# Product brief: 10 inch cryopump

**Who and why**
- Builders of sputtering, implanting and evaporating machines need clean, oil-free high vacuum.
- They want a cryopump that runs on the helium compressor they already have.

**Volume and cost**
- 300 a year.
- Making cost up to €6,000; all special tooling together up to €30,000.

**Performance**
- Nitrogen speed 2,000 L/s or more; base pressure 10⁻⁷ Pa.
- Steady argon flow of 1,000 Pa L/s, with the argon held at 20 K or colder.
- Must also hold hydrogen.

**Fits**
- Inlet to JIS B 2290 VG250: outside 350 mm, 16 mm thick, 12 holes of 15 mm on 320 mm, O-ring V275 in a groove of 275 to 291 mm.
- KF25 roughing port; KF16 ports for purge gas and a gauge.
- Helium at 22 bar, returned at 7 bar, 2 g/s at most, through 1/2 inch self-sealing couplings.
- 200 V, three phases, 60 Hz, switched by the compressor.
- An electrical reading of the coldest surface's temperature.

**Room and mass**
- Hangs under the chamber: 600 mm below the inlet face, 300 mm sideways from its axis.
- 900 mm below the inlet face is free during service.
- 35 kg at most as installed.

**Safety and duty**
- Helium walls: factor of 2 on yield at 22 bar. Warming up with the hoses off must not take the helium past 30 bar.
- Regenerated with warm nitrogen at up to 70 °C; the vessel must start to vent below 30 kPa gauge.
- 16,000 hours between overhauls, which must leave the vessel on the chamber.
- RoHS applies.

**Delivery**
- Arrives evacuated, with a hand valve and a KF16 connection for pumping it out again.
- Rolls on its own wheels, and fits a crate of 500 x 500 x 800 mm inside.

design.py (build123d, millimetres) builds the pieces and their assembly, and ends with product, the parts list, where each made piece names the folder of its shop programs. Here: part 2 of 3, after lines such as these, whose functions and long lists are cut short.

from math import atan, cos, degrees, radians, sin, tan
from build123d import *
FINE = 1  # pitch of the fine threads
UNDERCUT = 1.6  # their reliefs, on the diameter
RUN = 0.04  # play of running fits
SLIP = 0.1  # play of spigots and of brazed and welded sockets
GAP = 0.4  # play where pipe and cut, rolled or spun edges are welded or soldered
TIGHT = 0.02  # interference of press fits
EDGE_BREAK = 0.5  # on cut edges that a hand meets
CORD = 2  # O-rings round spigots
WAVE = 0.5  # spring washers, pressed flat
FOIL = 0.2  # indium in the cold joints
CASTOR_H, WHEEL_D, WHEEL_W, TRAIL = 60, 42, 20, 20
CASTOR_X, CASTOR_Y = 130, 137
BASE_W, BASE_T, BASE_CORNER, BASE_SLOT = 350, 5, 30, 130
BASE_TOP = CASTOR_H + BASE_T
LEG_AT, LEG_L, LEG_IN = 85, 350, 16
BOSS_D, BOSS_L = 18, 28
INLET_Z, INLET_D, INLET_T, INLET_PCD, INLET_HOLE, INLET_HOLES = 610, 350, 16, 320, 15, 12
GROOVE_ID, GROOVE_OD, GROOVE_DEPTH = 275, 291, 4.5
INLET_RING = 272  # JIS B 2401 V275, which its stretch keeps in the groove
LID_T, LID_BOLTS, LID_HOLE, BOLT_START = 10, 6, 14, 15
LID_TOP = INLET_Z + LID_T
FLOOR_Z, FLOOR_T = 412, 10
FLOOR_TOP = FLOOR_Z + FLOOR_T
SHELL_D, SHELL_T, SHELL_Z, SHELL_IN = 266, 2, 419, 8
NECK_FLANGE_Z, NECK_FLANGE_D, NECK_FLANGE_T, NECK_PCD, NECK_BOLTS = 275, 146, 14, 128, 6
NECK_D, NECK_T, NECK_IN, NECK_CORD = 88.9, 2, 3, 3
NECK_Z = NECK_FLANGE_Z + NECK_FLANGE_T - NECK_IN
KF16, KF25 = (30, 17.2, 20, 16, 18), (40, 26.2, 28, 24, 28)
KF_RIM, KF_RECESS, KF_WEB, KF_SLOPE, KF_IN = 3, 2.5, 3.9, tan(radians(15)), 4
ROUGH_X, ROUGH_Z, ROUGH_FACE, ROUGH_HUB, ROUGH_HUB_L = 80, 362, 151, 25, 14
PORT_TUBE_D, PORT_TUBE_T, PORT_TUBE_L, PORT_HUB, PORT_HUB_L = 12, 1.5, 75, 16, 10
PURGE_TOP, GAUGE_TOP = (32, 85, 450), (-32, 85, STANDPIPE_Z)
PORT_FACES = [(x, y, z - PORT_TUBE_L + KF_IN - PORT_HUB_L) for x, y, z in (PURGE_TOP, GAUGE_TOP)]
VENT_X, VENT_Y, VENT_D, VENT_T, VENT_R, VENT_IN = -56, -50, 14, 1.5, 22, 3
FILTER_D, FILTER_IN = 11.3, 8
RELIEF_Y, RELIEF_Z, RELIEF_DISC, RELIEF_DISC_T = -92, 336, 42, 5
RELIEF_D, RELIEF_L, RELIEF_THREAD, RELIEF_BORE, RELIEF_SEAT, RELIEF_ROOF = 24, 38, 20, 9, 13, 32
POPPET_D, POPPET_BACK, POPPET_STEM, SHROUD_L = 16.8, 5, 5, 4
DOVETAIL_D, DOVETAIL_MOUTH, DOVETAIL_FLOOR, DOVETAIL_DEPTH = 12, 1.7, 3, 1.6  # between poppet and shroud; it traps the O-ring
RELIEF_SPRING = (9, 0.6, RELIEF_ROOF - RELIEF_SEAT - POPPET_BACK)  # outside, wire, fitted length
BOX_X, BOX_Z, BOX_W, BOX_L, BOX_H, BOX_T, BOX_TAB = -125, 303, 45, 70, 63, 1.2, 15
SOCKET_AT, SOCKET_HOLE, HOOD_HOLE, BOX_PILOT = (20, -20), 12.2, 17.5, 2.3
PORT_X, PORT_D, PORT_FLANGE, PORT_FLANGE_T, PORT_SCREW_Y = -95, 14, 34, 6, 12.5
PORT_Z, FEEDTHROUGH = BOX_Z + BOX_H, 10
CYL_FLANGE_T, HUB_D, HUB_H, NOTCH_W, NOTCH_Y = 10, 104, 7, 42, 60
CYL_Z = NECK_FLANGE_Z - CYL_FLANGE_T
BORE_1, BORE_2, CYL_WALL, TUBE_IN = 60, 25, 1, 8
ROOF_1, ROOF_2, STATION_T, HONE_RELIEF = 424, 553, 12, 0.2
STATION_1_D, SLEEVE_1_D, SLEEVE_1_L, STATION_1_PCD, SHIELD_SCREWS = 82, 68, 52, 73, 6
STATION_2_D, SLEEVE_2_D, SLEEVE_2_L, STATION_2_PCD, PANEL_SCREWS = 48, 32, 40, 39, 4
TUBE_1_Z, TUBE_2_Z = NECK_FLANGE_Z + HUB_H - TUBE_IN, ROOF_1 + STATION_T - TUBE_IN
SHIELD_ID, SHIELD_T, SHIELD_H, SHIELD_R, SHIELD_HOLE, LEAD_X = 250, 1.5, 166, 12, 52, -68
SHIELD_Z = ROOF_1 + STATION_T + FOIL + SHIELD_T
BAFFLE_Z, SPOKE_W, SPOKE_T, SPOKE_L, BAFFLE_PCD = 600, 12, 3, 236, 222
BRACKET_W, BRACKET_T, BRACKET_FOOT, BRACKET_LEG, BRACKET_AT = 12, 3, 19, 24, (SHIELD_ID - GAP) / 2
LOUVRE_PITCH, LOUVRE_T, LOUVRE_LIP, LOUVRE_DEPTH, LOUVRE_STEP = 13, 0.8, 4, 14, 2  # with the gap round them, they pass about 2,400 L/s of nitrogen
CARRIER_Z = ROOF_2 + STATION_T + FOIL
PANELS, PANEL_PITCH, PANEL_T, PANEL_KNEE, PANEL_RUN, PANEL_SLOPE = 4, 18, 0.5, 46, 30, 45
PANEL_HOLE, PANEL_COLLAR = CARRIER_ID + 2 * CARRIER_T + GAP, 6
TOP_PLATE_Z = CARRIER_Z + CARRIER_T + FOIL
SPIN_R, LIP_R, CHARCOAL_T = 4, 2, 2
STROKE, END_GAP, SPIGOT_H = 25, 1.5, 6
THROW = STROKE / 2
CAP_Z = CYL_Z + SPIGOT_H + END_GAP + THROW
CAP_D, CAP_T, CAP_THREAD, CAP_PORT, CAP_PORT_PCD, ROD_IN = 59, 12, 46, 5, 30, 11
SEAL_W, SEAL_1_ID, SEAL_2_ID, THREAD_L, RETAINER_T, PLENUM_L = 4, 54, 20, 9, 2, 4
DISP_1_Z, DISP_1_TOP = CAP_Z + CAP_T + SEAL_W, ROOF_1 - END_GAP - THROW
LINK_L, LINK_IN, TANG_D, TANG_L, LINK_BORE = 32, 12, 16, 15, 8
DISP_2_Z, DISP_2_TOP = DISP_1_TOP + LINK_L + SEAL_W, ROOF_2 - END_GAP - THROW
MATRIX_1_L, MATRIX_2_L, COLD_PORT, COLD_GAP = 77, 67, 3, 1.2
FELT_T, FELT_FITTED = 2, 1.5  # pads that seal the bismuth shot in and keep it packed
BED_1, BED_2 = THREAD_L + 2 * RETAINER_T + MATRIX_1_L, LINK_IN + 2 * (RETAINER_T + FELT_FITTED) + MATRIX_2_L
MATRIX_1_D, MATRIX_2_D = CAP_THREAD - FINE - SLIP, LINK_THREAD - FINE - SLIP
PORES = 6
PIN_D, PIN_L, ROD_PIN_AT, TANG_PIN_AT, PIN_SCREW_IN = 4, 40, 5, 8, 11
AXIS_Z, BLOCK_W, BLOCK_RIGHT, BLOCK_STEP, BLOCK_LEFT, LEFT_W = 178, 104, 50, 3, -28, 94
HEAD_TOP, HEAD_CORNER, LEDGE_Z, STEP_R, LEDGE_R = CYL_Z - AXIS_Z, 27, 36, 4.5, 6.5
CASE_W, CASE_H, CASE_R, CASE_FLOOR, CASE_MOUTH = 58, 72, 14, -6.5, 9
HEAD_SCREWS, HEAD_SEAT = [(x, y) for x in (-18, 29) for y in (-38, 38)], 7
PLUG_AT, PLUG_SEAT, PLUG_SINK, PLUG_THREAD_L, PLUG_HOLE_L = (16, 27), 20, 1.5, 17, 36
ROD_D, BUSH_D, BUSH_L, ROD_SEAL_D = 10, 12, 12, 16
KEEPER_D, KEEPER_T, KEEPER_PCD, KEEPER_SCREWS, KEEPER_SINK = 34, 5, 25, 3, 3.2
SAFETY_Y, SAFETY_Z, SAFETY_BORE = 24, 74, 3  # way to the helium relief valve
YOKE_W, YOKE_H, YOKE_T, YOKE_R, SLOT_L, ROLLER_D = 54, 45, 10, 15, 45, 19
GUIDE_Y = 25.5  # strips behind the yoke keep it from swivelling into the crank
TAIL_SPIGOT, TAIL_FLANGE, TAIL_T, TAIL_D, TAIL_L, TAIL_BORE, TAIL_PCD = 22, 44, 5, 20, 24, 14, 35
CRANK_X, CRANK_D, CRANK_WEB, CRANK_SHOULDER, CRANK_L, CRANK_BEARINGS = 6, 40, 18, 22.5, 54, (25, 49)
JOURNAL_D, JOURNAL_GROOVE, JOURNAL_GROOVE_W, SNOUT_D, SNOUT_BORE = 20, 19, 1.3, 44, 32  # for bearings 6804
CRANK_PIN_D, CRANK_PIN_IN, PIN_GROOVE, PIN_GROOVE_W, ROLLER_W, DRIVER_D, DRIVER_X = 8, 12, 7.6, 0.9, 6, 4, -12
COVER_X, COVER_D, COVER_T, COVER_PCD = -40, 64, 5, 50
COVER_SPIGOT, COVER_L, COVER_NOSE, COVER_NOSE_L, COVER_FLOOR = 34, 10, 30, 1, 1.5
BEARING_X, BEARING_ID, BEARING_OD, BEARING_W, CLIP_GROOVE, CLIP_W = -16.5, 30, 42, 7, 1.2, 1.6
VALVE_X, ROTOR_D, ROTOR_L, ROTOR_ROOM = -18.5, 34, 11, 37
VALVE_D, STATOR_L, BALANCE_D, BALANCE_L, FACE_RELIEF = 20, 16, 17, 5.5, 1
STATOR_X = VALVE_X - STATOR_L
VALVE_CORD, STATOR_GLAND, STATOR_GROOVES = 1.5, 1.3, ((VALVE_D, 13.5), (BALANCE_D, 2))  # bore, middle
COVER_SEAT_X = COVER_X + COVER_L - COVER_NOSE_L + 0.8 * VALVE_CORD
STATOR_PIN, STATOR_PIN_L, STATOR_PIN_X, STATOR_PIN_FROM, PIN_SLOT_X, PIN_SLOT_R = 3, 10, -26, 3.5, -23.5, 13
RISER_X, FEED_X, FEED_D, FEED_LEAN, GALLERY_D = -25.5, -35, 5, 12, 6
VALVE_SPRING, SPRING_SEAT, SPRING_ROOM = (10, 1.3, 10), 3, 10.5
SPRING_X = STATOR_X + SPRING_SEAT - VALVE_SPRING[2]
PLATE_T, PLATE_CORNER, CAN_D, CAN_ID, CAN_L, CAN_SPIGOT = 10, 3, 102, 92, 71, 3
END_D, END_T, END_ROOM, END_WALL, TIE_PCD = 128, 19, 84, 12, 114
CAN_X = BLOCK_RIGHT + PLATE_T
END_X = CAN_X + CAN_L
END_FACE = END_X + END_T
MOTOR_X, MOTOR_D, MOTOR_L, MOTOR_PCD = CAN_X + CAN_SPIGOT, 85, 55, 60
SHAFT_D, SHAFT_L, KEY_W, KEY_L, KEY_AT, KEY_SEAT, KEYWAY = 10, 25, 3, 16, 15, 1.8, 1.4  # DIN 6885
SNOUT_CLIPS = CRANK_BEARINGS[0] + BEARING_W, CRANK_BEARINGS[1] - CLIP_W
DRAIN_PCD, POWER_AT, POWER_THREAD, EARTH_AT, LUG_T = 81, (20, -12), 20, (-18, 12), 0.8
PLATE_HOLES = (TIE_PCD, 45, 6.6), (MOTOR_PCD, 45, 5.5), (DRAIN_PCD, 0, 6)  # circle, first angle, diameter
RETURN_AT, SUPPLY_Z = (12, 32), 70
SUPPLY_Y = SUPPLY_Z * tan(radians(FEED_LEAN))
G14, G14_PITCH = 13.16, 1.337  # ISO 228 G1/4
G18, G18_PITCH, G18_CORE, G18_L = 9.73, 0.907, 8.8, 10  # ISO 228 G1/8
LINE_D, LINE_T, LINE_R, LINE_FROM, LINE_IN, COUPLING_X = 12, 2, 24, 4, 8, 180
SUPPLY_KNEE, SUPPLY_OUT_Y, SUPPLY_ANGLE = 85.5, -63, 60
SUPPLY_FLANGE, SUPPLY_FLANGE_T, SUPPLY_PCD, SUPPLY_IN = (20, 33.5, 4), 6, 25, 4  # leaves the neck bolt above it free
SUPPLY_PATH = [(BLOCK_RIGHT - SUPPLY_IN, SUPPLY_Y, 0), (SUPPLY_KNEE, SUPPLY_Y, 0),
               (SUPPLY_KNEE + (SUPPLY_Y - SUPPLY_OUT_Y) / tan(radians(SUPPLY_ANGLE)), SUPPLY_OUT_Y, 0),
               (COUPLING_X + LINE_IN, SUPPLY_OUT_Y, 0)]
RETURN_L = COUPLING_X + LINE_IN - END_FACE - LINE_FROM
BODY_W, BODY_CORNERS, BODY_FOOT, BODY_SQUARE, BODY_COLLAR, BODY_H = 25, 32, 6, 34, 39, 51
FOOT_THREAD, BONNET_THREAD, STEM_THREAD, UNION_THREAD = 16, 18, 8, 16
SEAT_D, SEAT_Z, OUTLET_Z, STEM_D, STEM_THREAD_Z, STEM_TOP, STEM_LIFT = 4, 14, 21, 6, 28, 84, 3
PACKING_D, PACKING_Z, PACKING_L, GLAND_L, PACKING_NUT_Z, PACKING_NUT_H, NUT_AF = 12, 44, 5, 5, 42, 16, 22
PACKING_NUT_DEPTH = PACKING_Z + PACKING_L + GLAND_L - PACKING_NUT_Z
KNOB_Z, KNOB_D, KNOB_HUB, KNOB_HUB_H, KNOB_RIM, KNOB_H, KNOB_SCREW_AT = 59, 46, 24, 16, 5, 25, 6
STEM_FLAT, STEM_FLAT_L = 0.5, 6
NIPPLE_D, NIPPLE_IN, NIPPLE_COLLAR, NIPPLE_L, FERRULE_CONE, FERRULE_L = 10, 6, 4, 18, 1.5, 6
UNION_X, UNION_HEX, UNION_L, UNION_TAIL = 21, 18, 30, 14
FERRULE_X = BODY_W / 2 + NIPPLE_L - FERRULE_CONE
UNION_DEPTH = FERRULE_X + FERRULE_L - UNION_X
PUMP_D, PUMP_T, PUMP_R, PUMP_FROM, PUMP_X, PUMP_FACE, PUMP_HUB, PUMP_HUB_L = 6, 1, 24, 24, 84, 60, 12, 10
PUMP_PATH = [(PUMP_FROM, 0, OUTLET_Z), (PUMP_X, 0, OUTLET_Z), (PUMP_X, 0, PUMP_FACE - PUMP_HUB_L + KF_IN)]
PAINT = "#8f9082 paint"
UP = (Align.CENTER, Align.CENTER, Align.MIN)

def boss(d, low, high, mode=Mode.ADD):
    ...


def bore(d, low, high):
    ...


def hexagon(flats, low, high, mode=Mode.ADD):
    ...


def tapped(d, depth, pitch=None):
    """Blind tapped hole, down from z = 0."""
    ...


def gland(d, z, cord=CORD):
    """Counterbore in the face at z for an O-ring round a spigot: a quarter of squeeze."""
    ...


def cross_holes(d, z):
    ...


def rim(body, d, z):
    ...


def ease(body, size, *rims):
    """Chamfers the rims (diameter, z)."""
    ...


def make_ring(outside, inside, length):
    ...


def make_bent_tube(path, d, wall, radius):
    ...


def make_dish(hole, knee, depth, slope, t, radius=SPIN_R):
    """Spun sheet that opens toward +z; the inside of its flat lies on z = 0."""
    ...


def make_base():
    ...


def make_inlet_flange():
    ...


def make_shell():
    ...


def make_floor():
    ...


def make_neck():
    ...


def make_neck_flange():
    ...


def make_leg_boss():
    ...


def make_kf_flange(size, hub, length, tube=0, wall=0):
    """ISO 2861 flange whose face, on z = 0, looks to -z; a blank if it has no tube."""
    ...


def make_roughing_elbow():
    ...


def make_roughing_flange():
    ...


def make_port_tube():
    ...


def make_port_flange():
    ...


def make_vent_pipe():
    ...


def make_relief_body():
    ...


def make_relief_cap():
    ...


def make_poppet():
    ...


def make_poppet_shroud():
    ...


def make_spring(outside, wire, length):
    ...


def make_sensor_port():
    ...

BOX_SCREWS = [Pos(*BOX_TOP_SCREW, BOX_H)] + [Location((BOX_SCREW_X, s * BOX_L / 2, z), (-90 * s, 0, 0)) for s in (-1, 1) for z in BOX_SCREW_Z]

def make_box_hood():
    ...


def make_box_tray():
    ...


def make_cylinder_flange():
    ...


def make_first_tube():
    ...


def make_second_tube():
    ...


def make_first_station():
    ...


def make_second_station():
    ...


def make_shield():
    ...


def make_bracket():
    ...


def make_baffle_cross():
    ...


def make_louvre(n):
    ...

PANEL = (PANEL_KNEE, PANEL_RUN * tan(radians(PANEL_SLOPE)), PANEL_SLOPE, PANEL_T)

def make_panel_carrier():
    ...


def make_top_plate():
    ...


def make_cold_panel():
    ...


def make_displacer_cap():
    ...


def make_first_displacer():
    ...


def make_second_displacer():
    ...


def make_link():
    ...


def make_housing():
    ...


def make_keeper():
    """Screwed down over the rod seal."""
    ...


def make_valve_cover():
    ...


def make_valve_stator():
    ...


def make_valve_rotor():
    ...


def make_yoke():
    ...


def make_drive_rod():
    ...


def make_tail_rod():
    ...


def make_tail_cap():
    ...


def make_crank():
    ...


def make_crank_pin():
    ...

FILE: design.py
def make_motor_plate():
    with BuildPart() as plate:
        with BuildSketch() as plan:
            Rectangle(BLOCK_W, BLOCK_W)
            chamfer(plan.vertices(), PLATE_CORNER)
        extrude(amount=PLATE_T)
        chamfer(plate.edges().filter_by(Plane.XY), EDGE_BREAK)
        boss(CAN_ID - SLIP, -CAN_SPIGOT, PLATE_T + CAN_SPIGOT)
        ease(plate, 0.5, (CAN_ID - SLIP, -CAN_SPIGOT), (CAN_ID - SLIP, PLATE_T + CAN_SPIGOT))
        boss(SNOUT_D, CRANK_BEARINGS[0] - BLOCK_RIGHT, 0)
        Hole(SNOUT_BORE / 2)  # one bore for the crank's bearings and the motor's pilot
        for x in SNOUT_CLIPS:
            bore(SNOUT_BORE + CLIP_GROOVE, x - BLOCK_RIGHT, x - BLOCK_RIGHT + CLIP_W)
        for circle, start, d in PLATE_HOLES:
            with PolarLocations(circle / 2, 4, start):
                Hole(d / 2)
    return plate.part


def make_motor_can():
    with BuildPart() as can:
        add(make_ring(CAN_D, CAN_ID, CAN_L))
        gland(CAN_ID, 0)
        gland(CAN_ID, CAN_L)
    return can.part


def make_end_cap():
    with BuildPart() as cap:
        boss(END_D, 0, END_T)
        boss(CAN_ID - SLIP, -CAN_SPIGOT, 0)
        bore(END_ROOM, -CAN_SPIGOT, END_T - END_WALL)
        ease(cap, 1, (END_D, 0), (END_D, END_T))
        with PolarLocations(TIE_PCD / 2, 4, 45):
            Hole(6.6 / 2)
        with Locations(RETURN_AT):
            Hole(G14 / 2)
        with Locations(POWER_AT):
            Hole(POWER_THREAD / 2)
        with Locations(Location((*EARTH_AT, END_T - END_WALL), (180, 0, 0))):
            tapped(4, 6)
    return cap.part


def make_supply_tube():
    return make_bent_tube(SUPPLY_PATH, LINE_D, LINE_T, LINE_R)


def make_supply_flange():
    with BuildPart() as flange:
        with BuildSketch():
            RectangleRounded(*SUPPLY_FLANGE)
        extrude(amount=SUPPLY_FLANGE_T)
        Hole((LINE_D + SLIP) / 2)
        with PolarLocations(SUPPLY_PCD / 2, 2, 90):
            Hole(4.5 / 2)
    return flange.part


def make_return_tube():
    return make_ring(LINE_D, LINE_D - 2 * LINE_T, RETURN_L)


# Lid and its valve

def make_lid():
    with BuildPart() as lid:
        boss(INLET_D, -LID_T, 0)
        ease(lid, 1, (INLET_D, 0), (INLET_D, -LID_T))
        Hole(FOOT_THREAD / 2)
        gland(FOOT_THREAD, 0)
        with PolarLocations(INLET_PCD / 2, LID_BOLTS, BOLT_START):
            Hole(LID_HOLE / 2)
    return lid.part


def make_valve_body():
    with BuildPart() as body:
        boss(BODY_CORNERS, BODY_FOOT, BODY_SQUARE)
        ease(body, 3, (BODY_CORNERS, BODY_FOOT), (BODY_CORNERS, BODY_SQUARE))
        Box(BODY_W, BODY_W, BODY_H, align=UP, mode=Mode.INTERSECT)
        boss(BODY_W - 1, 0, BODY_COLLAR)
        boss(FOOT_THREAD, -LID_T, 0)
        boss(BONNET_THREAD - UNDERCUT, 0, BODY_H)
        boss(BONNET_THREAD, BODY_COLLAR + 2, BODY_H)
        ease(body, 0.7, (FOOT_THREAD, -LID_T), (BONNET_THREAD, BODY_H))
        Hole(SEAT_D / 2)
        bore(STEM_THREAD - FINE, SEAT_Z, BODY_H)
        bore(STEM_THREAD, OUTLET_Z + 5, BODY_H)
        bore(PACKING_D, PACKING_Z, BODY_H)
        with Locations(Location((0, 0, OUTLET_Z), (0, 90, 0))):
            bore(SEAT_D, 0, BODY_W)
            bore(NIPPLE_D, BODY_W / 2 - NIPPLE_IN, BODY_W)
    return body.part


def make_outlet_nipple():
    with BuildPart() as nipple:
        boss(NIPPLE_D - SLIP, -NIPPLE_IN, 0)
        boss(20, 0, NIPPLE_COLLAR)
        boss(UNION_THREAD - UNDERCUT, 0, NIPPLE_L)
        boss(UNION_THREAD, NIPPLE_COLLAR + 2, NIPPLE_L)
        Hole(SEAT_D / 2)
        bore(PUMP_D + SLIP, PUMP_FROM - BODY_W / 2, NIPPLE_L)
        ease(nipple, 0.7, (UNION_THREAD, NIPPLE_L))
        ease(nipple, FERRULE_CONE, (PUMP_D + SLIP, NIPPLE_L))
    return nipple.part


def make_union_nut():
    with BuildPart() as nut:
        hexagon(NUT_AF, 0, UNION_HEX)
        boss(UNION_TAIL - 1, 0, UNION_L)
        hexagon(UNION_TAIL, UNION_HEX + 2, UNION_L)
        Hole((PUMP_D + 0.2) / 2)
        bore(UNION_THREAD - FINE, 0, UNION_DEPTH)
        bore(UNION_THREAD, 0, UNION_DEPTH - 2)
    return nut.part


def make_valve_stem():
    with BuildPart() as stem:
        with Locations((0, 0, SEAT_Z - 2)):  # the cone meets the seat's edge 2 above its tip
            Cone(SEAT_D / 2 - 1, SEAT_D / 2 + 0.5, 3, align=UP)
        boss(SEAT_D + 1, SEAT_Z + 1, PACKING_Z)
        boss(STEM_THREAD, STEM_THREAD_Z, PACKING_Z - STEM_LIFT)
        boss(STEM_D - RUN, STEM_THREAD_Z, STEM_TOP)
        ease(stem, 0.6, (STEM_THREAD, STEM_THREAD_Z), (STEM_D - RUN, STEM_TOP))
        with Locations((0, -STEM_D / 2, KNOB_Z + KNOB_SCREW_AT)):  # for the knob's screw
            Box(STEM_D, 2 * STEM_FLAT, STEM_FLAT_L, mode=Mode.SUBTRACT)
    return stem.part


def make_packing():
    return make_ring(PACKING_D, STEM_D - SLIP, PACKING_L)


def make_packing_gland():
    return make_ring(PACKING_D - SLIP, STEM_D + 0.2, GLAND_L)


def make_packing_nut():
    with BuildPart() as nut:
        hexagon(NUT_AF, 0, PACKING_NUT_H)
        Hole((STEM_D + 0.2) / 2)
        bore(BONNET_THREAD - FINE, 0, PACKING_NUT_DEPTH)
        bore(BONNET_THREAD, 0, PACKING_NUT_DEPTH - 1.6)
    return nut.part


def make_knob():
    edge = KNOB_HUB_H + KNOB_RIM
    with BuildPart() as knob:
        with BuildSketch(Plane.XZ) as section:
            Polygon((0, 0), (KNOB_HUB / 2, 0), (KNOB_HUB / 2, KNOB_HUB_H), (KNOB_D / 2, KNOB_HUB_H), (KNOB_D / 2, edge),
                    (STEM_D, KNOB_H), (0, KNOB_H), align=None)
            fillet(section.vertices().group_by(Axis.X)[-1], 1.5)
        revolve(axis=Axis.Z)
        Hole(STEM_D / 2)
        with Locations(Location((0, 0, KNOB_SCREW_AT), (90, 0, 0))):
            bore(4, 0, KNOB_HUB)
    return knob.part


def make_pump_out_tube():
    return make_bent_tube(PUMP_PATH, PUMP_D, PUMP_T, PUMP_R)


def make_pump_out_flange():
    return make_kf_flange(KF16, PUMP_HUB, PUMP_HUB_L, PUMP_D, PUMP_T)


# Bought parts

def make_cap_screw(d, length):
    head, key = {3: (5.5, 2.5), 4: (7, 3), 5: (8.5, 4), 6: (10, 5)}[d]
    with BuildPart() as screw:
        boss(d, -length, 0)
        boss(head, 0, d)
        ease(screw, d / 10, (head, d), (d, -length))
        hexagon(key, 0.45 * d, d, Mode.SUBTRACT)
    return screw.part


def make_hex_bolt(d, length, flats, head):
    with BuildPart() as bolt:
        boss(d, -length, 0)
        ease(bolt, 0.6, (d, -length))
        hexagon(flats, 0, head)
    return bolt.part


def make_nut(d, flats, height):
    with BuildPart() as nut:
        hexagon(flats, 0, height)
        Hole(d / 2)
    return nut.part


def make_set_screw(d, length):
    with BuildPart() as screw:
        boss(d, -length, 0)
        ease(screw, 0.12 * d, (d, -length))
        hexagon(d / 2, -3, 0, Mode.SUBTRACT)
    return screw.part


def make_tapping_screw():
    with BuildPart() as screw:
        boss(5.5, 0, 2.4)
        fillet(rim(screw, 5.5, 2.4), 1)
        boss(2.9, -4.2, 0)
        with Locations((0, 0, -6.5)):
            Cone(0.3, 1.45, 2.3, align=UP)
        with Locations((0, 0, 2.4)), PolarLocations(0, 2, angular_range=180):
            Box(3, 0.6, 2.4, mode=Mode.SUBTRACT)
    return screw.part


def make_leg():
    with BuildPart() as rod:
        boss(10, -LEG_L, 0)
        ease(rod, 0.6, (10, -LEG_L))
    return rod.part


def make_ferrule():
    with BuildPart() as ferrule:
        add(make_ring(PUMP_D + 2 * FERRULE_CONE + SLIP, PUMP_D, FERRULE_L))
        ease(ferrule, FERRULE_CONE, (PUMP_D + 2 * FERRULE_CONE + SLIP, 0))
    return ferrule.part


def make_dowel(d, length):
    with BuildPart() as pin:
        boss(d, 0, length)
        ease(pin, d / 10, (d, 0), (d, length))
    return pin.part


def make_key():
    with BuildPart() as key:
        with BuildSketch():
            SlotOverall(KEY_L, KEY_W)
        extrude(amount=KEY_W)
    return key.part


def make_toothed_washer():
    with BuildPart() as washer:
        add(make_ring(8, 4.3, WAVE))
        with PolarLocations(4, 8):
            Box(2, 1.2, 2, mode=Mode.SUBTRACT)
    return washer.part


def make_o_ring(inside, cord=CORD):
    with BuildPart() as ring:
        Torus((inside + cord) / 2, cord / 2)
    return ring.part


def make_foil(outside, inside, circle, holes, start=0):
    with BuildPart() as foil:
        add(make_ring(outside, inside, FOIL))
        with PolarLocations(circle / 2, holes, start):
            Hole(4.5 / 2)
    return foil.part


def make_charcoal():
    knee = PANEL_KNEE - CHARCOAL_T * tan(radians(PANEL_SLOPE / 2))
    return make_dish(PANEL_HOLE + 10, knee, PANEL[1] - 2, PANEL_SLOPE, CHARCOAL_T, SPIN_R - CHARCOAL_T)


def make_vent_filter():
    with BuildPart() as thimble:
        boss(FILTER_D + 4 * TIGHT, -FILTER_IN, 9)
        bore(FILTER_D - 1, -FILTER_IN, 8.5)
        cross_holes(6, 4.5)  # mesh windows
    return thimble.part


def make_centring_ring(size):
    with BuildPart() as ring:
        boss(size[1] - 0.2, -4, 4)
        boss(size[4], -KF_WEB / 2, KF_WEB / 2)
        Hole(size[3] / 2)
    return ring.part


def make_centring_seal(size):
    """The ring's 5 mm cord as it lies clamped."""
    with BuildPart() as seal:
        with BuildSketch(Plane.XZ), Locations((size[4] / 2 + 2.8, 0)):
            RectangleRounded(5.6, KF_WEB, 0.4 * KF_WEB)
        revolve(axis=Axis.Z)
    return seal.part


def make_lip_seal(outside, inside, spread):
    # PTFE jacket of U section with its lips at their free size, without the spring inside
    a, b, top = inside / 2, outside / 2, SEAL_W - 0.2
    with BuildPart() as seal:
        with BuildSketch(Plane.XZ):
            Polygon((a + 0.2, 0), (b - 0.2, 0), (b + spread, top), (b + spread - 0.6, top), (b - 0.8, 1),
                    (a + 0.8, 1), (a - spread + 0.6, top), (a - spread, top), align=None)
        revolve(axis=Axis.Z)
    return seal.part


def make_piston_ring(cylinder, root):
    # seals on either flank; as it lies in its bore, in one with the steel expander behind it
    width = SEAL_W - SLIP
    with BuildPart() as ring:
        add(make_ring(cylinder, root + GAP, width))
        with Locations((cylinder / 2, -2, 0), (cylinder / 2, 2, width)):  # step cut
            Box(cylinder / 2, 0.5, width, mode=Mode.SUBTRACT)
    return ring.part


def make_circlip(seat):
    outside = seat + CLIP_GROOVE
    with BuildPart() as clip:
        add(make_ring(outside, outside - 4.6, 1.5))
        with Locations((0, outside / 2)):
            Box(10, 10, 2 * CLIP_W, mode=Mode.SUBTRACT)
    return clip.part


def make_shaft_circlip(groove, thickness, back, lug, eye, gap):
    inner, across = groove / 2, gap / 2 + eye
    hanging = (Align.CENTER, Align.MAX)
    with BuildPart() as clip:
        with BuildSketch() as flat:
            with Locations((0, 0.2 * back)):
                Circle(inner + 0.8 * back)
            with Locations((-across, -0.6 * inner), (across, -0.6 * inner)):
                Rectangle(2 * eye, inner + lug, align=hanging)
            Circle(inner + lug, mode=Mode.INTERSECT)
            Circle(inner, mode=Mode.SUBTRACT)
            Rectangle(gap, inner + 2 * lug, align=hanging, mode=Mode.SUBTRACT)
            fillet(flat.vertices(), 0.15 * back)
            with Locations((-across, -inner - lug / 2), (across, -inner - lug / 2)):
                Circle(eye / 2, mode=Mode.SUBTRACT)
        extrude(amount=thickness)
    return clip.part


def make_yoke_guide():
    with BuildPart() as strip:
        Box(6, 24, 1.2, align=UP)
    return strip.part


def make_clamp_half(size):
    flange, outside = size[0] / 2, size[0] / 2 + 7.5
    half = KF_RIM + KF_WEB / 2
    with BuildPart() as clamp:
        Cylinder(outside, 16)
        chamfer(clamp.edges().filter_by(GeomType.CIRCLE), 1)
        with Locations((outside + 3, 0, 0)):  # forked lug
            Box(22, 18, 14)
        with Locations((outside + 10, 0, 0)):
            Box(9.2, 18, 5.2, mode=Mode.SUBTRACT)
        split(bisect_by=Plane.ZX.offset(1))
        with BuildSketch(), Locations((-outside - 5, 0)):  # hinge knuckle
            SlotCenterPoint((3, 4), (0, 0), 9)
        extrude(amount=7)
        with BuildSketch(Plane.XZ):
            Polygon((0, -half - KF_SLOPE * flange), (flange + 2, 2 * KF_SLOPE - half), (flange + 2, half - 2 * KF_SLOPE),
                    (0, half + KF_SLOPE * flange), align=None)
        revolve(axis=Axis.Z, mode=Mode.SUBTRACT)
        Hole(size[2] / 2 + 1)
    return clamp.part


def make_clamp_bolt(size):
    with BuildPart() as bolt:
        with Locations(Location((size[0] / 2 + 15.5, 0, 0), (90, 0, 0))):
            boss(5, -13, 25)
            boss(10, -13, -9)  # eye
            boss(11, 9, 17)  # wing nut
        with BuildSketch(Plane.YZ.offset(size[0] / 2 + 15.5)):
            for s in (-1, 1):
                SlotCenterPoint((-19, 7 * s), (-23, 9 * s), 8)
        extrude(amount=1.5, both=True)
    return bolt.part


def make_fitting():
    with BuildPart() as fitting:
        boss(G14, -10, 0)
        boss(18, 0, 2)  # bonded seal
        hexagon(19, 2, 14)
        Hole(4)
        bore(LINE_D, LINE_FROM, 14)
    return fitting.part


def make_helium_relief():
    with BuildPart() as valve:
        boss(G18, -8, 0)
        boss(16, 0, 2)  # bonded seal
        hexagon(14, 2, 10)
        boss(13, 2, 28)
        ease(valve, 1, (13, 28))
        bore(5, -8, 8)
        cross_holes(3, 15)
    return valve.part


def make_coupling():
    with BuildPart() as coupling:
        hexagon(22, 0, 7)
        boss(18, 1, 10)
        hexagon(27, 9, 16)
        boss(24, 10, 46)
        hexagon(29, 24, 29)
        Hole(5)
        bore(LINE_D + SLIP, 0, LINE_IN)
    return coupling.part


def make_dust_cap():
    with BuildPart() as cap:
        boss(26.5, 32, 51)
        fillet(rim(cap, 26.5, 51), 2)
        bore(24, 32, 49)
    return cap.part


def make_screw_plug():
    with BuildPart() as plug:
        boss(12, -12, 0)
        boss(17, 0, 3)
        ease(plug, 0.5, (17, 3))
        hexagon(6, -4, 3, Mode.SUBTRACT)
    return plug.part


def make_sealed_socket(thread, length, flats, pins):
    with BuildPart() as socket:
        boss(thread, -length, 0)
        boss(flats + 2.5, 0, 2)
        hexagon(flats, 2, 6)
        boss(thread, 0, 14)
        bore(thread - 3, 7, 14)
        with PolarLocations(thread / 5, pins):
            boss(1.2, 7, 13)
    return socket.part


def make_sensor_socket():
    with BuildPart() as socket:
        boss(12, -6.5, 9.5)
        boss(15, -2, 0)
        bore(9.6, 1, 9.5)
        with PolarLocations(2.7, 2):
            boss(1, -10, 7.5)
    return socket.part


def make_sensor():
    with BuildPart() as sensor:
        boss(3, 0, 6)
        hexagon(5.5, -5, 0)
    return sensor.part


def make_motor():
    with BuildPart() as motor:
        boss(SNOUT_BORE - RUN / 2, -2, 0)
        boss(72, 0, 3)
        boss(MOTOR_D, 3, MOTOR_L)
        bore(SHAFT_D + RUN, -2, MOTOR_L - 5)
        with Locations(Rot(180, 0, 0)), PolarLocations(MOTOR_PCD / 2, 4, 45):
            tapped(5, 11)
    return motor.part


KEY = Location((SHAFT_D / 2 - KEY_SEAT, 0, -KEY_AT), (0, 90, 0))


def make_motor_shaft():
    with BuildPart() as shaft:
        boss(SHAFT_D - 0.03, -SHAFT_L, MOTOR_L - 5.1)
        with Locations(KEY):
            add(make_key(), mode=Mode.SUBTRACT)
    return shaft.part


def make_castor_head():
    with BuildPart() as head:
        boss(36, -4, 0)
        fillet(rim(head, 36, 0), 2)
        boss(12, -8.4, 0)  # king pin
        boss(17, -8.4, -6.4)
        boss(8, 0, 15)
    return head.part


AXLE = Location((TRAIL, 0, WHEEL_D / 2 - CASTOR_H), (90, 0, 0))


def make_castor_fork():
    gap = WHEEL_W / 2 + 1
    with BuildPart() as fork:
        for s in (-1, 1):
            with BuildSketch(Plane.XZ.offset(s * (gap + 1))):
                Polygon((-12, -4.2), (TRAIL - 6, AXLE.position.Z - 3), (TRAIL + 6, AXLE.position.Z + 3), (12, -4.2), align=None)
                with Locations((TRAIL, AXLE.position.Z)):
                    Circle(7)
            extrude(amount=1, both=True)
        boss(36, -6.2, -4.2)
        bore(12.2, -6.2, -4.2)
        with Locations(AXLE):
            boss(6, -gap, gap)
            boss(10, gap, gap + 4)
            boss(10, -gap - 4, -gap)
    return fork.part


def make_castor_wheel():
    with BuildPart() as wheel:
        with Locations(AXLE):
            Cylinder(WHEEL_D / 2, WHEEL_W)
            fillet(wheel.edges().filter_by(GeomType.CIRCLE), 3)
            Cylinder(0.37 * WHEEL_D, WHEEL_W, mode=Mode.SUBTRACT)
            Cylinder(0.37 * WHEEL_D, WHEEL_W / 2)
            Cylinder(7, WHEEL_W + 1.6)
            Hole(3.1)
    return wheel.part


# Places

FLIP = Rot(180, 0, 0)
QUARTERS = [(-1, -1), (1, -1), (-1, 1), (1, 1)]


def level(z):
    return Pos(0, 0, z)


def on_axis(x, y=0, z=0):
    """Along the crank axis: the piece's x, y, z lie along y, z, x."""
    return Pos(x, y, AXIS_Z + z) * Plane.YZ.location


def circle(d, n, start=0):
    return [Rot(0, 0, start + 360 * i / n) * Pos(d / 2, 0, 0) for i in range(n)]


def each(name, n):
    return [f"{name}-{i + 1}" for i in range(n)]


def first(*names):
    return [f"{name}-1" for name in names]


def thread(male, d, low, high, pitch=FINE):
    return {"male": male, "d": d, "pitch": pitch, "from": [0, 0, low], "to": [0, 0, high]}


def put(copies, way=None, travel=40, **more):
    return {"put": [copies] if isinstance(copies, str) else copies, **({"from": way, "travel": travel} if way else {}), **more}


def put_under(copies, start):
    """A circle of fasteners under a flange: each goes in from the side, then up."""
    return [put(copy, path=[[0, 0, -26], at.position]) for copy, at in zip(copies, circle(100, len(copies), start))]


def group(name, *steps):
    return {"group": name, "steps": list(steps)}


def diode_wires(a, b, gauge):
    return [[net, f"{a}.{pin}", f"{b}.{pin}", f"AWG{gauge} PTFE {colour}"] for pin, net, colour in ((1, "ANODE", "red"), (2, "CATHODE", "black"))]


if __name__ == "__main__":
    castors = [Pos(x * CASTOR_X, y * CASTOR_Y, CASTOR_H) * Rot(0, 0, -90) for x, y in QUARTERS]
    legs = [Pos(x * LEG_AT, y * LEG_AT, 0) for x, y in QUARTERS]
    lid_bolts = circle(INLET_PCD, LID_BOLTS, BOLT_START)
    relief = Pos(VENT_X, RELIEF_Y, RELIEF_Z) * Rot(90, 0, 0)
    rough = Plane((ROUGH_FACE + KF_WEB / 2, 0, ROUGH_Z), (0, -1, 0), (-1, 0, 0)).location
    pump_out = Pos(PUMP_X, 0, LID_TOP + PUMP_FACE + KF_WEB / 2)
    ports = [Pos(face) * Rot(0, 0, 90) * FLIP * level(KF_WEB / 2) for face in PORT_FACES]
    box, port = Pos(BOX_X, 0, BOX_Z), Pos(PORT_X, 0, PORT_Z) * FLIP
    socket = box * Pos(*SOCKET_AT, BOX_T) * FLIP
    panels = [level(TOP_PLATE_Z - n * PANEL_PITCH) * FLIP for n in range(PANELS + 1)]
    panel_screws = [level(TOP_PLATE_Z + PANEL_T) * at for at in circle(STATION_2_PCD, PANEL_SCREWS, 45)]
    couplings = [on_axis(COUPLING_X, SUPPLY_OUT_Y, SUPPLY_Z), on_axis(COUPLING_X, *RETURN_AT)]
    outlet = level(LID_TOP + OUTLET_Z) * Plane.YZ.location
    across, rod_pin = Rot(90, 0, 0) * level(-PIN_L / 2), CAP_Z + ROD_IN - ROD_PIN_AT
    supply = on_axis(BLOCK_RIGHT, SUPPLY_Y, SUPPLY_Z)
    belly, rod_seal, seated = AXIS_Z - BLOCK_W / 2, CYL_Z + SPIGOT_H - KEEPER_T - SEAL_W, 0.375 * CORD

    assembly = Compound(children=[
        level(CASTOR_H) * make_base(),  # Base-1
        *castors * make_castor_head(),  # Castor head
        *castors * make_castor_fork(),  # Castor fork
        *castors * make_castor_wheel(),  # Castor wheel
        *[at * level(BASE_T) for at in castors] * make_ring(16, 8.4, 1.6),  # Castor washer
        *[at * level(BASE_T + 1.6) for at in castors] * make_nut(8, 13, 6.8),  # Castor nut
        *[at * level(FLOOR_Z - BOSS_L + LEG_IN) for at in legs] * make_leg(),  # Leg
        *[at * level(z) for z in (BASE_TOP, CASTOR_H - 2) for at in legs] * make_ring(20, 10.5, 2),  # Leg washer
        *[at * level(z) for z in (BASE_TOP + 2, CASTOR_H - 7) for at in legs] * make_nut(10, 16, 5),  # Leg nut

        level(INLET_Z) * make_inlet_flange(),  # Inlet flange-1
        level(SHELL_Z) * make_shell(),  # Shell-1
        level(FLOOR_Z) * make_floor(),  # Floor-1
        level(NECK_Z) * make_neck(),  # Neck-1
        level(NECK_FLANGE_Z) * make_neck_flange(),  # Neck flange-1
        *[at * level(FLOOR_Z - BOSS_L) * FLIP for at in legs] * make_leg_boss(),  # Leg boss
        Pos(ROUGH_X, 0, FLOOR_TOP) * make_roughing_elbow(),  # Roughing elbow-1
        rough * level(KF_WEB / 2) * make_roughing_flange(),  # Roughing flange-1
        rough * make_centring_ring(KF25),  # Roughing ring-1
        rough * make_centring_seal(KF25),  # Roughing seal-1
        rough * FLIP * level(KF_WEB / 2) * make_kf_flange(KF25, KF25[2], 5.1),  # Roughing blank-1
        *[rough, rough * FLIP] * make_clamp_half(KF25),  # Roughing clamp
        rough * make_clamp_bolt(KF25),  # Roughing clamp bolt-1
        *[Pos(top) * level(-PORT_TUBE_L) for top in (PURGE_TOP, GAUGE_TOP)] * make_port_tube(),  # Port tube
        *[at * FLIP * level(KF_WEB / 2) for at in ports] * make_port_flange(),  # Port flange
        *ports * make_centring_ring(KF16),  # Port ring
        *ports * make_centring_seal(KF16),  # Port seal
        *[at * level(KF_WEB / 2) for at in ports] * make_kf_flange(KF16, KF16[2], 4.8),  # Port blank
        *[half for at in ports for half in (at, at * FLIP)] * make_clamp_half(KF16),  # Port clamp
        *ports * make_clamp_bolt(KF16),  # Port clamp bolt
        Pos(VENT_X, VENT_Y, FLOOR_TOP) * make_vent_pipe(),  # Vent pipe-1
        Pos(VENT_X, VENT_Y, FLOOR_TOP) * make_vent_filter(),  # Vent filter-1
        relief * make_relief_body(),  # Relief body-1
        relief * make_relief_cap(),  # Relief cap-1
        relief * level(RELIEF_SEAT) * make_poppet(),  # Poppet-1
        relief * level(RELIEF_SEAT) * make_poppet_shroud(),  # Poppet shroud-1
        relief * level(RELIEF_SEAT + DOVETAIL_DEPTH / 2) * make_o_ring(DOVETAIL_D - CORD),  # Poppet O-ring-1
        relief * level(RELIEF_SEAT + POPPET_BACK) * make_spring(*RELIEF_SPRING),  # Relief spring-1

        port * make_sensor_port(),  # Sensor port-1
        port * level(-seated) * make_o_ring(FEEDTHROUGH),  # Feedthrough O-ring-1
        port * make_sealed_socket(FEEDTHROUGH, 8, 14, 2),  # Feedthrough-1
        box * make_box_hood(),  # Box hood-1
        box * make_box_tray(),  # Box tray-1
        *[port * level(BOX_T) * at for at in circle(2 * PORT_SCREW_Y, 2, 90)] * make_cap_screw(4, 6),  # Hood screw
        *[box * at for at in BOX_SCREWS] * make_tapping_screw(),  # Box screw
        socket * make_sensor_socket(),  # Sensor socket-1
        socket * level(BOX_T) * make_nut(12, 14, 2),  # Socket nut-1
        Pos(-STATION_2_PCD / 2, 0, ROOF_2) * Rot(0, 0, 30) * make_sensor(),  # Temperature sensor-1

        level(CYL_Z) * make_cylinder_flange(),  # Cylinder flange-1
        level(TUBE_1_Z) * make_first_tube(),  # First tube-1
        level(ROOF_1) * make_first_station(),  # First station-1
        level(TUBE_2_Z) * make_second_tube(),  # Second tube-1
        level(ROOF_2) * make_second_station(),  # Second station-1
        level(NECK_FLANGE_Z + 0.375 * NECK_CORD) * make_o_ring(HUB_D, NECK_CORD),  # Neck O-ring-1
        *[level(CYL_Z) * at * FLIP for at in circle(NECK_PCD, NECK_BOLTS)] * make_hex_bolt(6, 20, 10, 4),  # Neck bolt

        level(ROOF_1 + STATION_T) * make_foil(STATION_1_D, SHIELD_HOLE, STATION_1_PCD, SHIELD_SCREWS),  # Shield foil-1
        level(SHIELD_Z) * make_shield(),  # Shield-1
        *[level(SHIELD_Z) * at for at in circle(STATION_1_PCD, SHIELD_SCREWS)] * make_ring(9, 4.3, WAVE),  # Shield washer
        *[level(SHIELD_Z + WAVE) * at for at in circle(STATION_1_PCD, SHIELD_SCREWS)] * make_cap_screw(4, 12),  # Shield screw
        *[level(BAFFLE_Z - FOIL) * at for at in circle(2 * BRACKET_AT, 4)] * make_bracket(),  # Bracket
        *[level(BAFFLE_Z - FOIL) * at for at in circle(BAFFLE_PCD, 4)] * make_ring(10, 3.4, FOIL),  # Baffle foil
        level(BAFFLE_Z) * make_baffle_cross(),  # Baffle cross-1
        level(BAFFLE_Z - LOUVRE_T) * FLIP * make_louvre(1),  # Louvre A-1
        level(BAFFLE_Z - LOUVRE_T) * FLIP * make_louvre(2),  # Louvre B-1
        level(BAFFLE_Z - LOUVRE_T) * FLIP * make_louvre(3),  # Louvre C-1
        level(BAFFLE_Z - LOUVRE_T) * FLIP * make_louvre(4),  # Louvre D-1
        level(BAFFLE_Z - LOUVRE_T) * FLIP * make_louvre(5),  # Louvre E-1
        *[level(BAFFLE_Z + SPOKE_T) * at for at in circle(BAFFLE_PCD, 4)] * make_ring(7, 3.2, WAVE),  # Baffle washer
        *[level(BAFFLE_Z + SPOKE_T + WAVE) * at for at in circle(BAFFLE_PCD, 4)] * make_cap_screw(3, 8),  # Baffle screw
        *[level(z - FOIL) for z in (CARRIER_Z, TOP_PLATE_Z)] * make_foil(STATION_2_D, 4, STATION_2_PCD, PANEL_SCREWS, 45),  # Panel foil
        level(CARRIER_Z) * FLIP * make_panel_carrier(),  # Panel carrier-1
        panels[0] * make_top_plate(),  # Top plate-1
        *panels[1:] * make_cold_panel(),  # Cold panel
        *[at * level(CHARCOAL_T) for at in panels] * make_charcoal(),  # Charcoal
        *panel_screws * make_ring(9, 4.3, 0.8),  # Panel washer
        *[at * level(0.8) for at in panel_screws] * make_ring(9, 4.3, WAVE),  # Panel spring washer
        *[at * level(0.8 + WAVE) for at in panel_screws] * make_cap_screw(4, 12),  # Panel screw

        level(CAP_Z) * make_displacer_cap(),  # Displacer cap-1
        level(DISP_1_Z - SEAL_W) * make_piston_ring(BORE_1, SEAL_1_ID),  # First seal-1
        level(DISP_1_Z) * make_first_displacer(),  # First displacer-1
        *[level(DISP_1_Z + z) for z in (BED_1 - RETAINER_T, THREAD_L)] * make_ring(MATRIX_1_D, PORES, RETAINER_T),  # First retainer
        level(DISP_1_Z + THREAD_L + RETAINER_T) * make_ring(MATRIX_1_D, PORES, MATRIX_1_L),  # First regenerator-1
        level(DISP_1_TOP) * make_link(),  # Link-1
        level(DISP_2_Z - SEAL_W) * make_piston_ring(BORE_2, SEAL_2_ID),  # Second seal-1
        level(DISP_2_Z) * make_second_displacer(),  # Second displacer-1
        *[level(DISP_2_Z + z) for z in (BED_2 - RETAINER_T, LINK_IN)] * make_ring(MATRIX_2_D, PORES, RETAINER_T),  # Second retainer
        *[level(DISP_2_Z + z) for z in (BED_2 - RETAINER_T - FELT_T, LINK_IN + RETAINER_T)] * make_ring(17.5, PORES, FELT_T),  # Felt pad
        level(DISP_2_Z + LINK_IN + RETAINER_T + FELT_FITTED) * make_ring(MATRIX_2_D, PORES, MATRIX_2_L),  # Second regenerator-1
        *[level(z) * across for z in (DISP_1_TOP - TANG_PIN_AT, rod_pin)] * make_dowel(PIN_D, PIN_L),  # Cross pin
        *[level(rod_pin) * Rot(a, 0, 0) * level(PIN_L / 2 + 6) for a in (90, -90)] * make_set_screw(5, 6),  # Pin screw

        level(AXIS_Z) * make_housing(),  # Housing-1
        level(CYL_Z + seated) * make_o_ring(BORE_1),  # Cylinder O-ring-1
        *[Pos(x, y, belly + HEAD_SEAT) * FLIP for x, y in HEAD_SCREWS] * make_cap_screw(6, 140),  # Housing screw
        *[level(z) for z in (rod_seal - BUSH_L, AXIS_Z - CASE_H / 2 - BUSH_L)] * make_ring(BUSH_D + 2 * TIGHT, ROD_D, BUSH_L),  # Guide bush
        level(rod_seal) * make_lip_seal(ROD_SEAL_D, ROD_D, 0.2),  # Rod seal-1
        level(CYL_Z + SPIGOT_H - KEEPER_T) * make_keeper(),  # Keeper-1

        *[level(CYL_Z + SPIGOT_H - KEEPER_SINK) * at for at in circle(KEEPER_PCD, KEEPER_SCREWS)] * make_cap_screw(3, 8),  # Keeper screw
        Pos(0, BLOCK_W / 2, AXIS_Z + SAFETY_Z) * Rot(-90, 0, 0) * make_helium_relief(),  # Helium relief valve-1
        level(AXIS_Z) * Location((FEED_X, 0, 0), (-FEED_LEAN, 0, 0)) * level(HEAD_TOP - 6) * make_dowel(FEED_D + 2 * TIGHT, 6),  # Feed plug-1
        Pos(PLUG_AT[0], PLUG_SINK - BLOCK_W / 2, AXIS_Z + PLUG_AT[1]) * Rot(90, 0, 0) * make_screw_plug(),  # Purge plug-1
        on_axis(0) * make_yoke(),  # Yoke-1
        level(AXIS_Z + YOKE_H / 2) * make_drive_rod(),  # Drive rod-1
        level(AXIS_Z - YOKE_H / 2) * FLIP * make_tail_rod(),  # Tail rod-1
        level(belly) * make_tail_cap(),  # Tail cap-1
        level(belly + seated) * make_o_ring(TAIL_SPIGOT),  # Tail O-ring-1
        *[level(belly - TAIL_T) * at * FLIP for at in circle(TAIL_PCD, 4, 45)] * make_cap_screw(4, 12),  # Tail screw
        on_axis(CRANK_X) * make_crank(),  # Crank-1
        on_axis(CRANK_X, -THROW) * make_crank_pin(),  # Crank pin-1
        on_axis(MOTOR_X) * KEY * make_key(),  # Crank key-1
        *[on_axis(x) for x in CRANK_BEARINGS] * make_ring(23.8, JOURNAL_D, BEARING_W),  # Crank inner ring
        *[on_axis(x) for x in CRANK_BEARINGS] * make_ring(SNOUT_BORE, 23.85, BEARING_W),  # Crank outer ring
        *[on_axis(SNOUT_CLIPS[0]), on_axis(SNOUT_CLIPS[1] + CLIP_W) * FLIP] * make_circlip(SNOUT_BORE),  # Snout circlip
        on_axis(CRANK_BEARINGS[1] + BEARING_W) * make_shaft_circlip(JOURNAL_GROOVE, 1.2, 2.6, 4, 2, 3.6),  # Crank circlip-1
        on_axis(-ROLLER_W / 2, -THROW) * make_ring(11.5, CRANK_PIN_D, ROLLER_W),  # Roller inner ring-1
        on_axis(-ROLLER_W / 2, -THROW) * make_ring(ROLLER_D, 11.55, ROLLER_W),  # Roller outer ring-1
        on_axis(-ROLLER_W / 2 - PIN_GROOVE_W, -THROW) * make_shaft_circlip(PIN_GROOVE, 0.8, 1.5, 3.2, 1.2, 1.8),  # Roller circlip-1
        *[on_axis(CASE_FLOOR, s * GUIDE_Y) for s in (-1, 1)] * make_yoke_guide(),  # Yoke guide

        on_axis(VALVE_X) * make_valve_rotor(),  # Valve rotor-1
        on_axis(BEARING_X) * make_ring(34.5, BEARING_ID, BEARING_W),  # Valve inner ring-1
        on_axis(BEARING_X) * make_ring(BEARING_OD, 34.55, BEARING_W),  # Valve outer ring-1
        on_axis(BEARING_X + BEARING_W) * make_circlip(BEARING_OD),  # Circlip-1
        on_axis(STATOR_X) * make_valve_stator(),  # Valve stator-1
        on_axis(STATOR_X + STATOR_GROOVES[0][1]) * make_o_ring(VALVE_D - 2 * VALVE_CORD, VALVE_CORD),  # Stator O-ring-1
        on_axis(STATOR_X + STATOR_GROOVES[1][1]) * make_o_ring(BALANCE_D - 2 * VALVE_CORD, VALVE_CORD),  # Balance O-ring-1
        on_axis(SPRING_X) * make_spring(*VALVE_SPRING),  # Valve spring-1
        Pos(STATOR_PIN_X, 0, AXIS_Z - STATOR_PIN_FROM) * FLIP * make_dowel(STATOR_PIN, STATOR_PIN_L),  # Stator pin-1
        on_axis(COVER_SEAT_X - 0.4 * VALVE_CORD) * make_o_ring(COVER_NOSE, VALVE_CORD),  # Nose O-ring-1
        on_axis(COVER_X + seated) * make_o_ring(COVER_SPIGOT),  # Cover O-ring-1
        on_axis(COVER_X) * make_valve_cover(),  # Valve cover-1
        *[on_axis(COVER_X - COVER_T) * at * FLIP for at in circle(COVER_PCD, 4, 45)] * make_cap_screw(5, 14),  # Cover screw

        on_axis(BLOCK_RIGHT) * make_motor_plate(),  # Motor plate-1
        on_axis(MOTOR_X) * make_motor(),  # Motor-1
        on_axis(MOTOR_X) * make_motor_shaft(),  # Motor shaft-1
        *[on_axis(BLOCK_RIGHT - CAN_SPIGOT) * at * FLIP for at in circle(MOTOR_PCD, 4, 45)] * make_cap_screw(5, 25),  # Motor screw
        on_axis(CAN_X) * make_motor_can(),  # Motor can-1
        *[on_axis(x) for x in (BLOCK_RIGHT - seated, CAN_X + seated, END_X - seated)] * make_o_ring(CAN_ID),  # Can O-ring
        on_axis(END_X) * make_end_cap(),  # End cap-1
        *[on_axis(END_FACE) * at for at in circle(TIE_PCD, 4, 45)] * make_cap_screw(6, 110),  # Tie bolt
        on_axis(END_FACE, *POWER_AT) * make_sealed_socket(POWER_THREAD, 10, 22, 4),  # Power socket-1
        on_axis(END_FACE - END_WALL - LUG_T, *EARTH_AT) * FLIP * make_toothed_washer(),  # Earth washer-1
        on_axis(END_FACE - END_WALL - LUG_T - WAVE, *EARTH_AT) * FLIP * make_cap_screw(4, 6),  # Earth screw-1
        on_axis(END_FACE, *RETURN_AT) * make_fitting(),  # Tube fitting-1
        supply * make_supply_flange(),  # Supply flange-1
        supply * level(-seated) * make_o_ring(LINE_D),  # Supply O-ring-1
        *[supply * level(SUPPLY_FLANGE_T) * at for at in circle(SUPPLY_PCD, 2, 90)] * make_cap_screw(4, 14),  # Supply screw
        level(AXIS_Z + SUPPLY_Z) * make_supply_tube(),  # Supply tube-1
        on_axis(END_FACE + LINE_FROM, *RETURN_AT) * make_return_tube(),  # Return tube-1
        *couplings * make_coupling(),  # Helium coupling
        *couplings * make_dust_cap(),  # Dust cap

        level(INLET_Z - GROOVE_DEPTH / 2) * make_o_ring(INLET_RING, 6),  # Inlet O-ring-1
        level(LID_TOP) * make_lid(),  # Lid-1
        *[level(LID_TOP + 2.5) * at for at in lid_bolts] * make_hex_bolt(12, 45, 18, 7.5),  # Lid bolt
        *[level(z) * at for z in (LID_TOP, INLET_Z - INLET_T - 2.5) for at in lid_bolts] * make_ring(24, 13, 2.5),  # Lid washer
        *[level(INLET_Z - INLET_T - 2.5) * at * FLIP for at in lid_bolts] * make_nut(12, 18, 10.8),  # Lid nut
        level(LID_TOP - seated) * make_o_ring(FOOT_THREAD),  # Foot O-ring-1
        level(LID_TOP) * make_valve_body(),  # Valve body-1
        level(LID_TOP) * make_valve_stem(),  # Valve stem-1
        level(LID_TOP + PACKING_Z) * make_packing(),  # Packing-1
        level(LID_TOP + PACKING_Z + PACKING_L) * make_packing_gland(),  # Packing gland-1
        level(LID_TOP + PACKING_NUT_Z) * make_packing_nut(),  # Packing nut-1
        level(LID_TOP + KNOB_Z) * make_knob(),  # Knob-1
        level(LID_TOP + KNOB_Z + KNOB_SCREW_AT) * Rot(90, 0, 0) * level(STEM_D / 2 - STEM_FLAT + 8) * make_set_screw(4, 8),  # Knob screw-1
        outlet * level(BODY_W / 2) * make_outlet_nipple(),  # Outlet nipple-1
        outlet * level(FERRULE_X) * make_ferrule(),  # Ferrule-1
        outlet * level(UNION_X) * make_union_nut(),  # Union nut-1
        level(LID_TOP) * make_pump_out_tube(),  # Pump out tube-1
        pump_out * FLIP * level(KF_WEB / 2) * make_pump_out_flange(),  # Pump out flange-1
        pump_out * make_centring_ring(KF16),  # Pump out ring-1
        pump_out * make_centring_seal(KF16),  # Pump out seal-1
        pump_out * level(KF_WEB / 2) * make_kf_flange(KF16, KF16[2], 4.8),  # Pump out blank-1
        *[pump_out, pump_out * FLIP] * make_clamp_half(KF16),  # Pump out clamp
        pump_out * make_clamp_bolt(KF16),  # Pump out clamp bolt-1
    ])

    MADE = {
        ("stainless steel 304", "stainless"): [
            "Inlet flange", "Shell", "Floor", "Neck", "Neck flange", "Leg boss", "Roughing elbow", "Roughing flange", "Vent pipe",
            "Relief body", "Relief cap", "Relief spring", "Sensor port", "Box hood", "Box tray", "Cylinder flange", "First tube",
            "Second tube", "Link", "Valve spring", "Supply tube", "Supply flange", "Return tube", "Pump out tube", "Pump out flange",
            "Port tube", "Port flange"],
        ("stainless steel 303", "stainless"): ["Crank", "Valve stem"],
        ("stainless steel 440C", "stainless"): ["Valve rotor"],
        ("alloy steel 42CrMo4", "steel"): ["Crank pin", "Drive rod", "Tail rod"],
        ("alloy steel 42CrMo4", "blackened steel"): ["Yoke"],
        ("copper OFHC", "copper"): ["First station", "Second station"],
        ("copper OFHC", "nickel"): ["Shield", "Bracket", "Baffle cross", *[f"Louvre {n}" for n in "ABCDE"], "Panel carrier", "Top plate", "Cold panel"],
        ("aluminium 5083", "aluminium"): ["Base", "Lid"],
        ("aluminium 6061-T6", "aluminium"): ["Displacer cap", "Poppet", "Poppet shroud", "Keeper"],
        ("aluminium 6061-T6", PAINT): ["Housing", "Valve cover", "Tail cap", "Motor plate", "Motor can", "End cap"],
        ("brass C360", "brass"): ["Valve body", "Outlet nipple", "Union nut", "Packing gland", "Packing nut"],
        ("phenolic laminate", "#b98a4a plastic"): ["First displacer", "Second displacer"],
        ("PEEK", "#4a4640 plastic"): ["Valve stator"],  # bearing grade, filled with carbon and PTFE
        ("PTFE", "white plastic"): ["Packing"],
        ("acetal (POM)", "black plastic"): ["Knob"]}
    ZINC_PARTS = {
        "Castor washer": "ISO7089 M8", "Castor nut": "ISO4032 M8", "Leg": f"ROD M10x{LEG_L}", "Leg washer": "ISO7089 M10", "Leg nut": "ISO4035 M10",
        "Lid bolt": "ISO4017 M12x45", "Lid washer": "ISO7089 M12", "Lid nut": "ISO4032 M12", "Housing screw": "ISO4762 M6x140",
        "Tail screw": "ISO4762 M4x12", "Cover screw": "ISO4762 M5x14", "Motor screw": "ISO4762 M5x25", "Tie bolt": "ISO4762 M6x110"}
    STAINLESS_PARTS = {
        "Neck bolt": "ISO4017 M6x20", "Hood screw": "ISO4762 M4x6", "Box screw": "TAPPING 2.9x6.5", "Shield screw": "ISO4762 M4x12",
        "Baffle screw": "ISO4762 M3x8", "Panel screw": "ISO4762 M4x12", "Panel washer": "ISO7089 M4", "Cross pin": f"ISO2338 {PIN_D}x{PIN_L}",
        "Pin screw": "ISO4026 M5x6", "Knob screw": "ISO4026 M4x8", "Shield washer": "DIN137 M4", "Panel spring washer": "DIN137 M4",
        "Baffle washer": "DIN137 M3", "Earth screw": "ISO4762 M4x6", "Keeper screw": "ISO4762 M3x8", "Supply screw": "ISO4762 M4x14",
        "Stator pin": f"ISO2338 {STATOR_PIN}x{STATOR_PIN_L}"}
    O_RINGS = {"Inlet": "272x6", "Neck": "104x3", "Cylinder": "60x2", "Can": "92x2", "Cover": "34x2", "Tail": "22x2", "Stator": "17x1.5",
               "Balance": "14x1.5", "Nose": "30x1.5", "Supply": "12x2", "Foot": "16x2", "Poppet": "10x2", "Feedthrough": "10x2"}
    CASTOR, MOTOR = "swivel castor 42 x 20, stem M8 x 15, 30 kg", "low-speed synchronous motor 200 V 3-phase 60 W, 72 rpm, 3 N m, for helium"
    SOCKET, VALVE_BEARING = "panel socket 12 mm, 2 pins, 125 V, 5 A", "ball bearing 6806, 30 x 42 x 7"
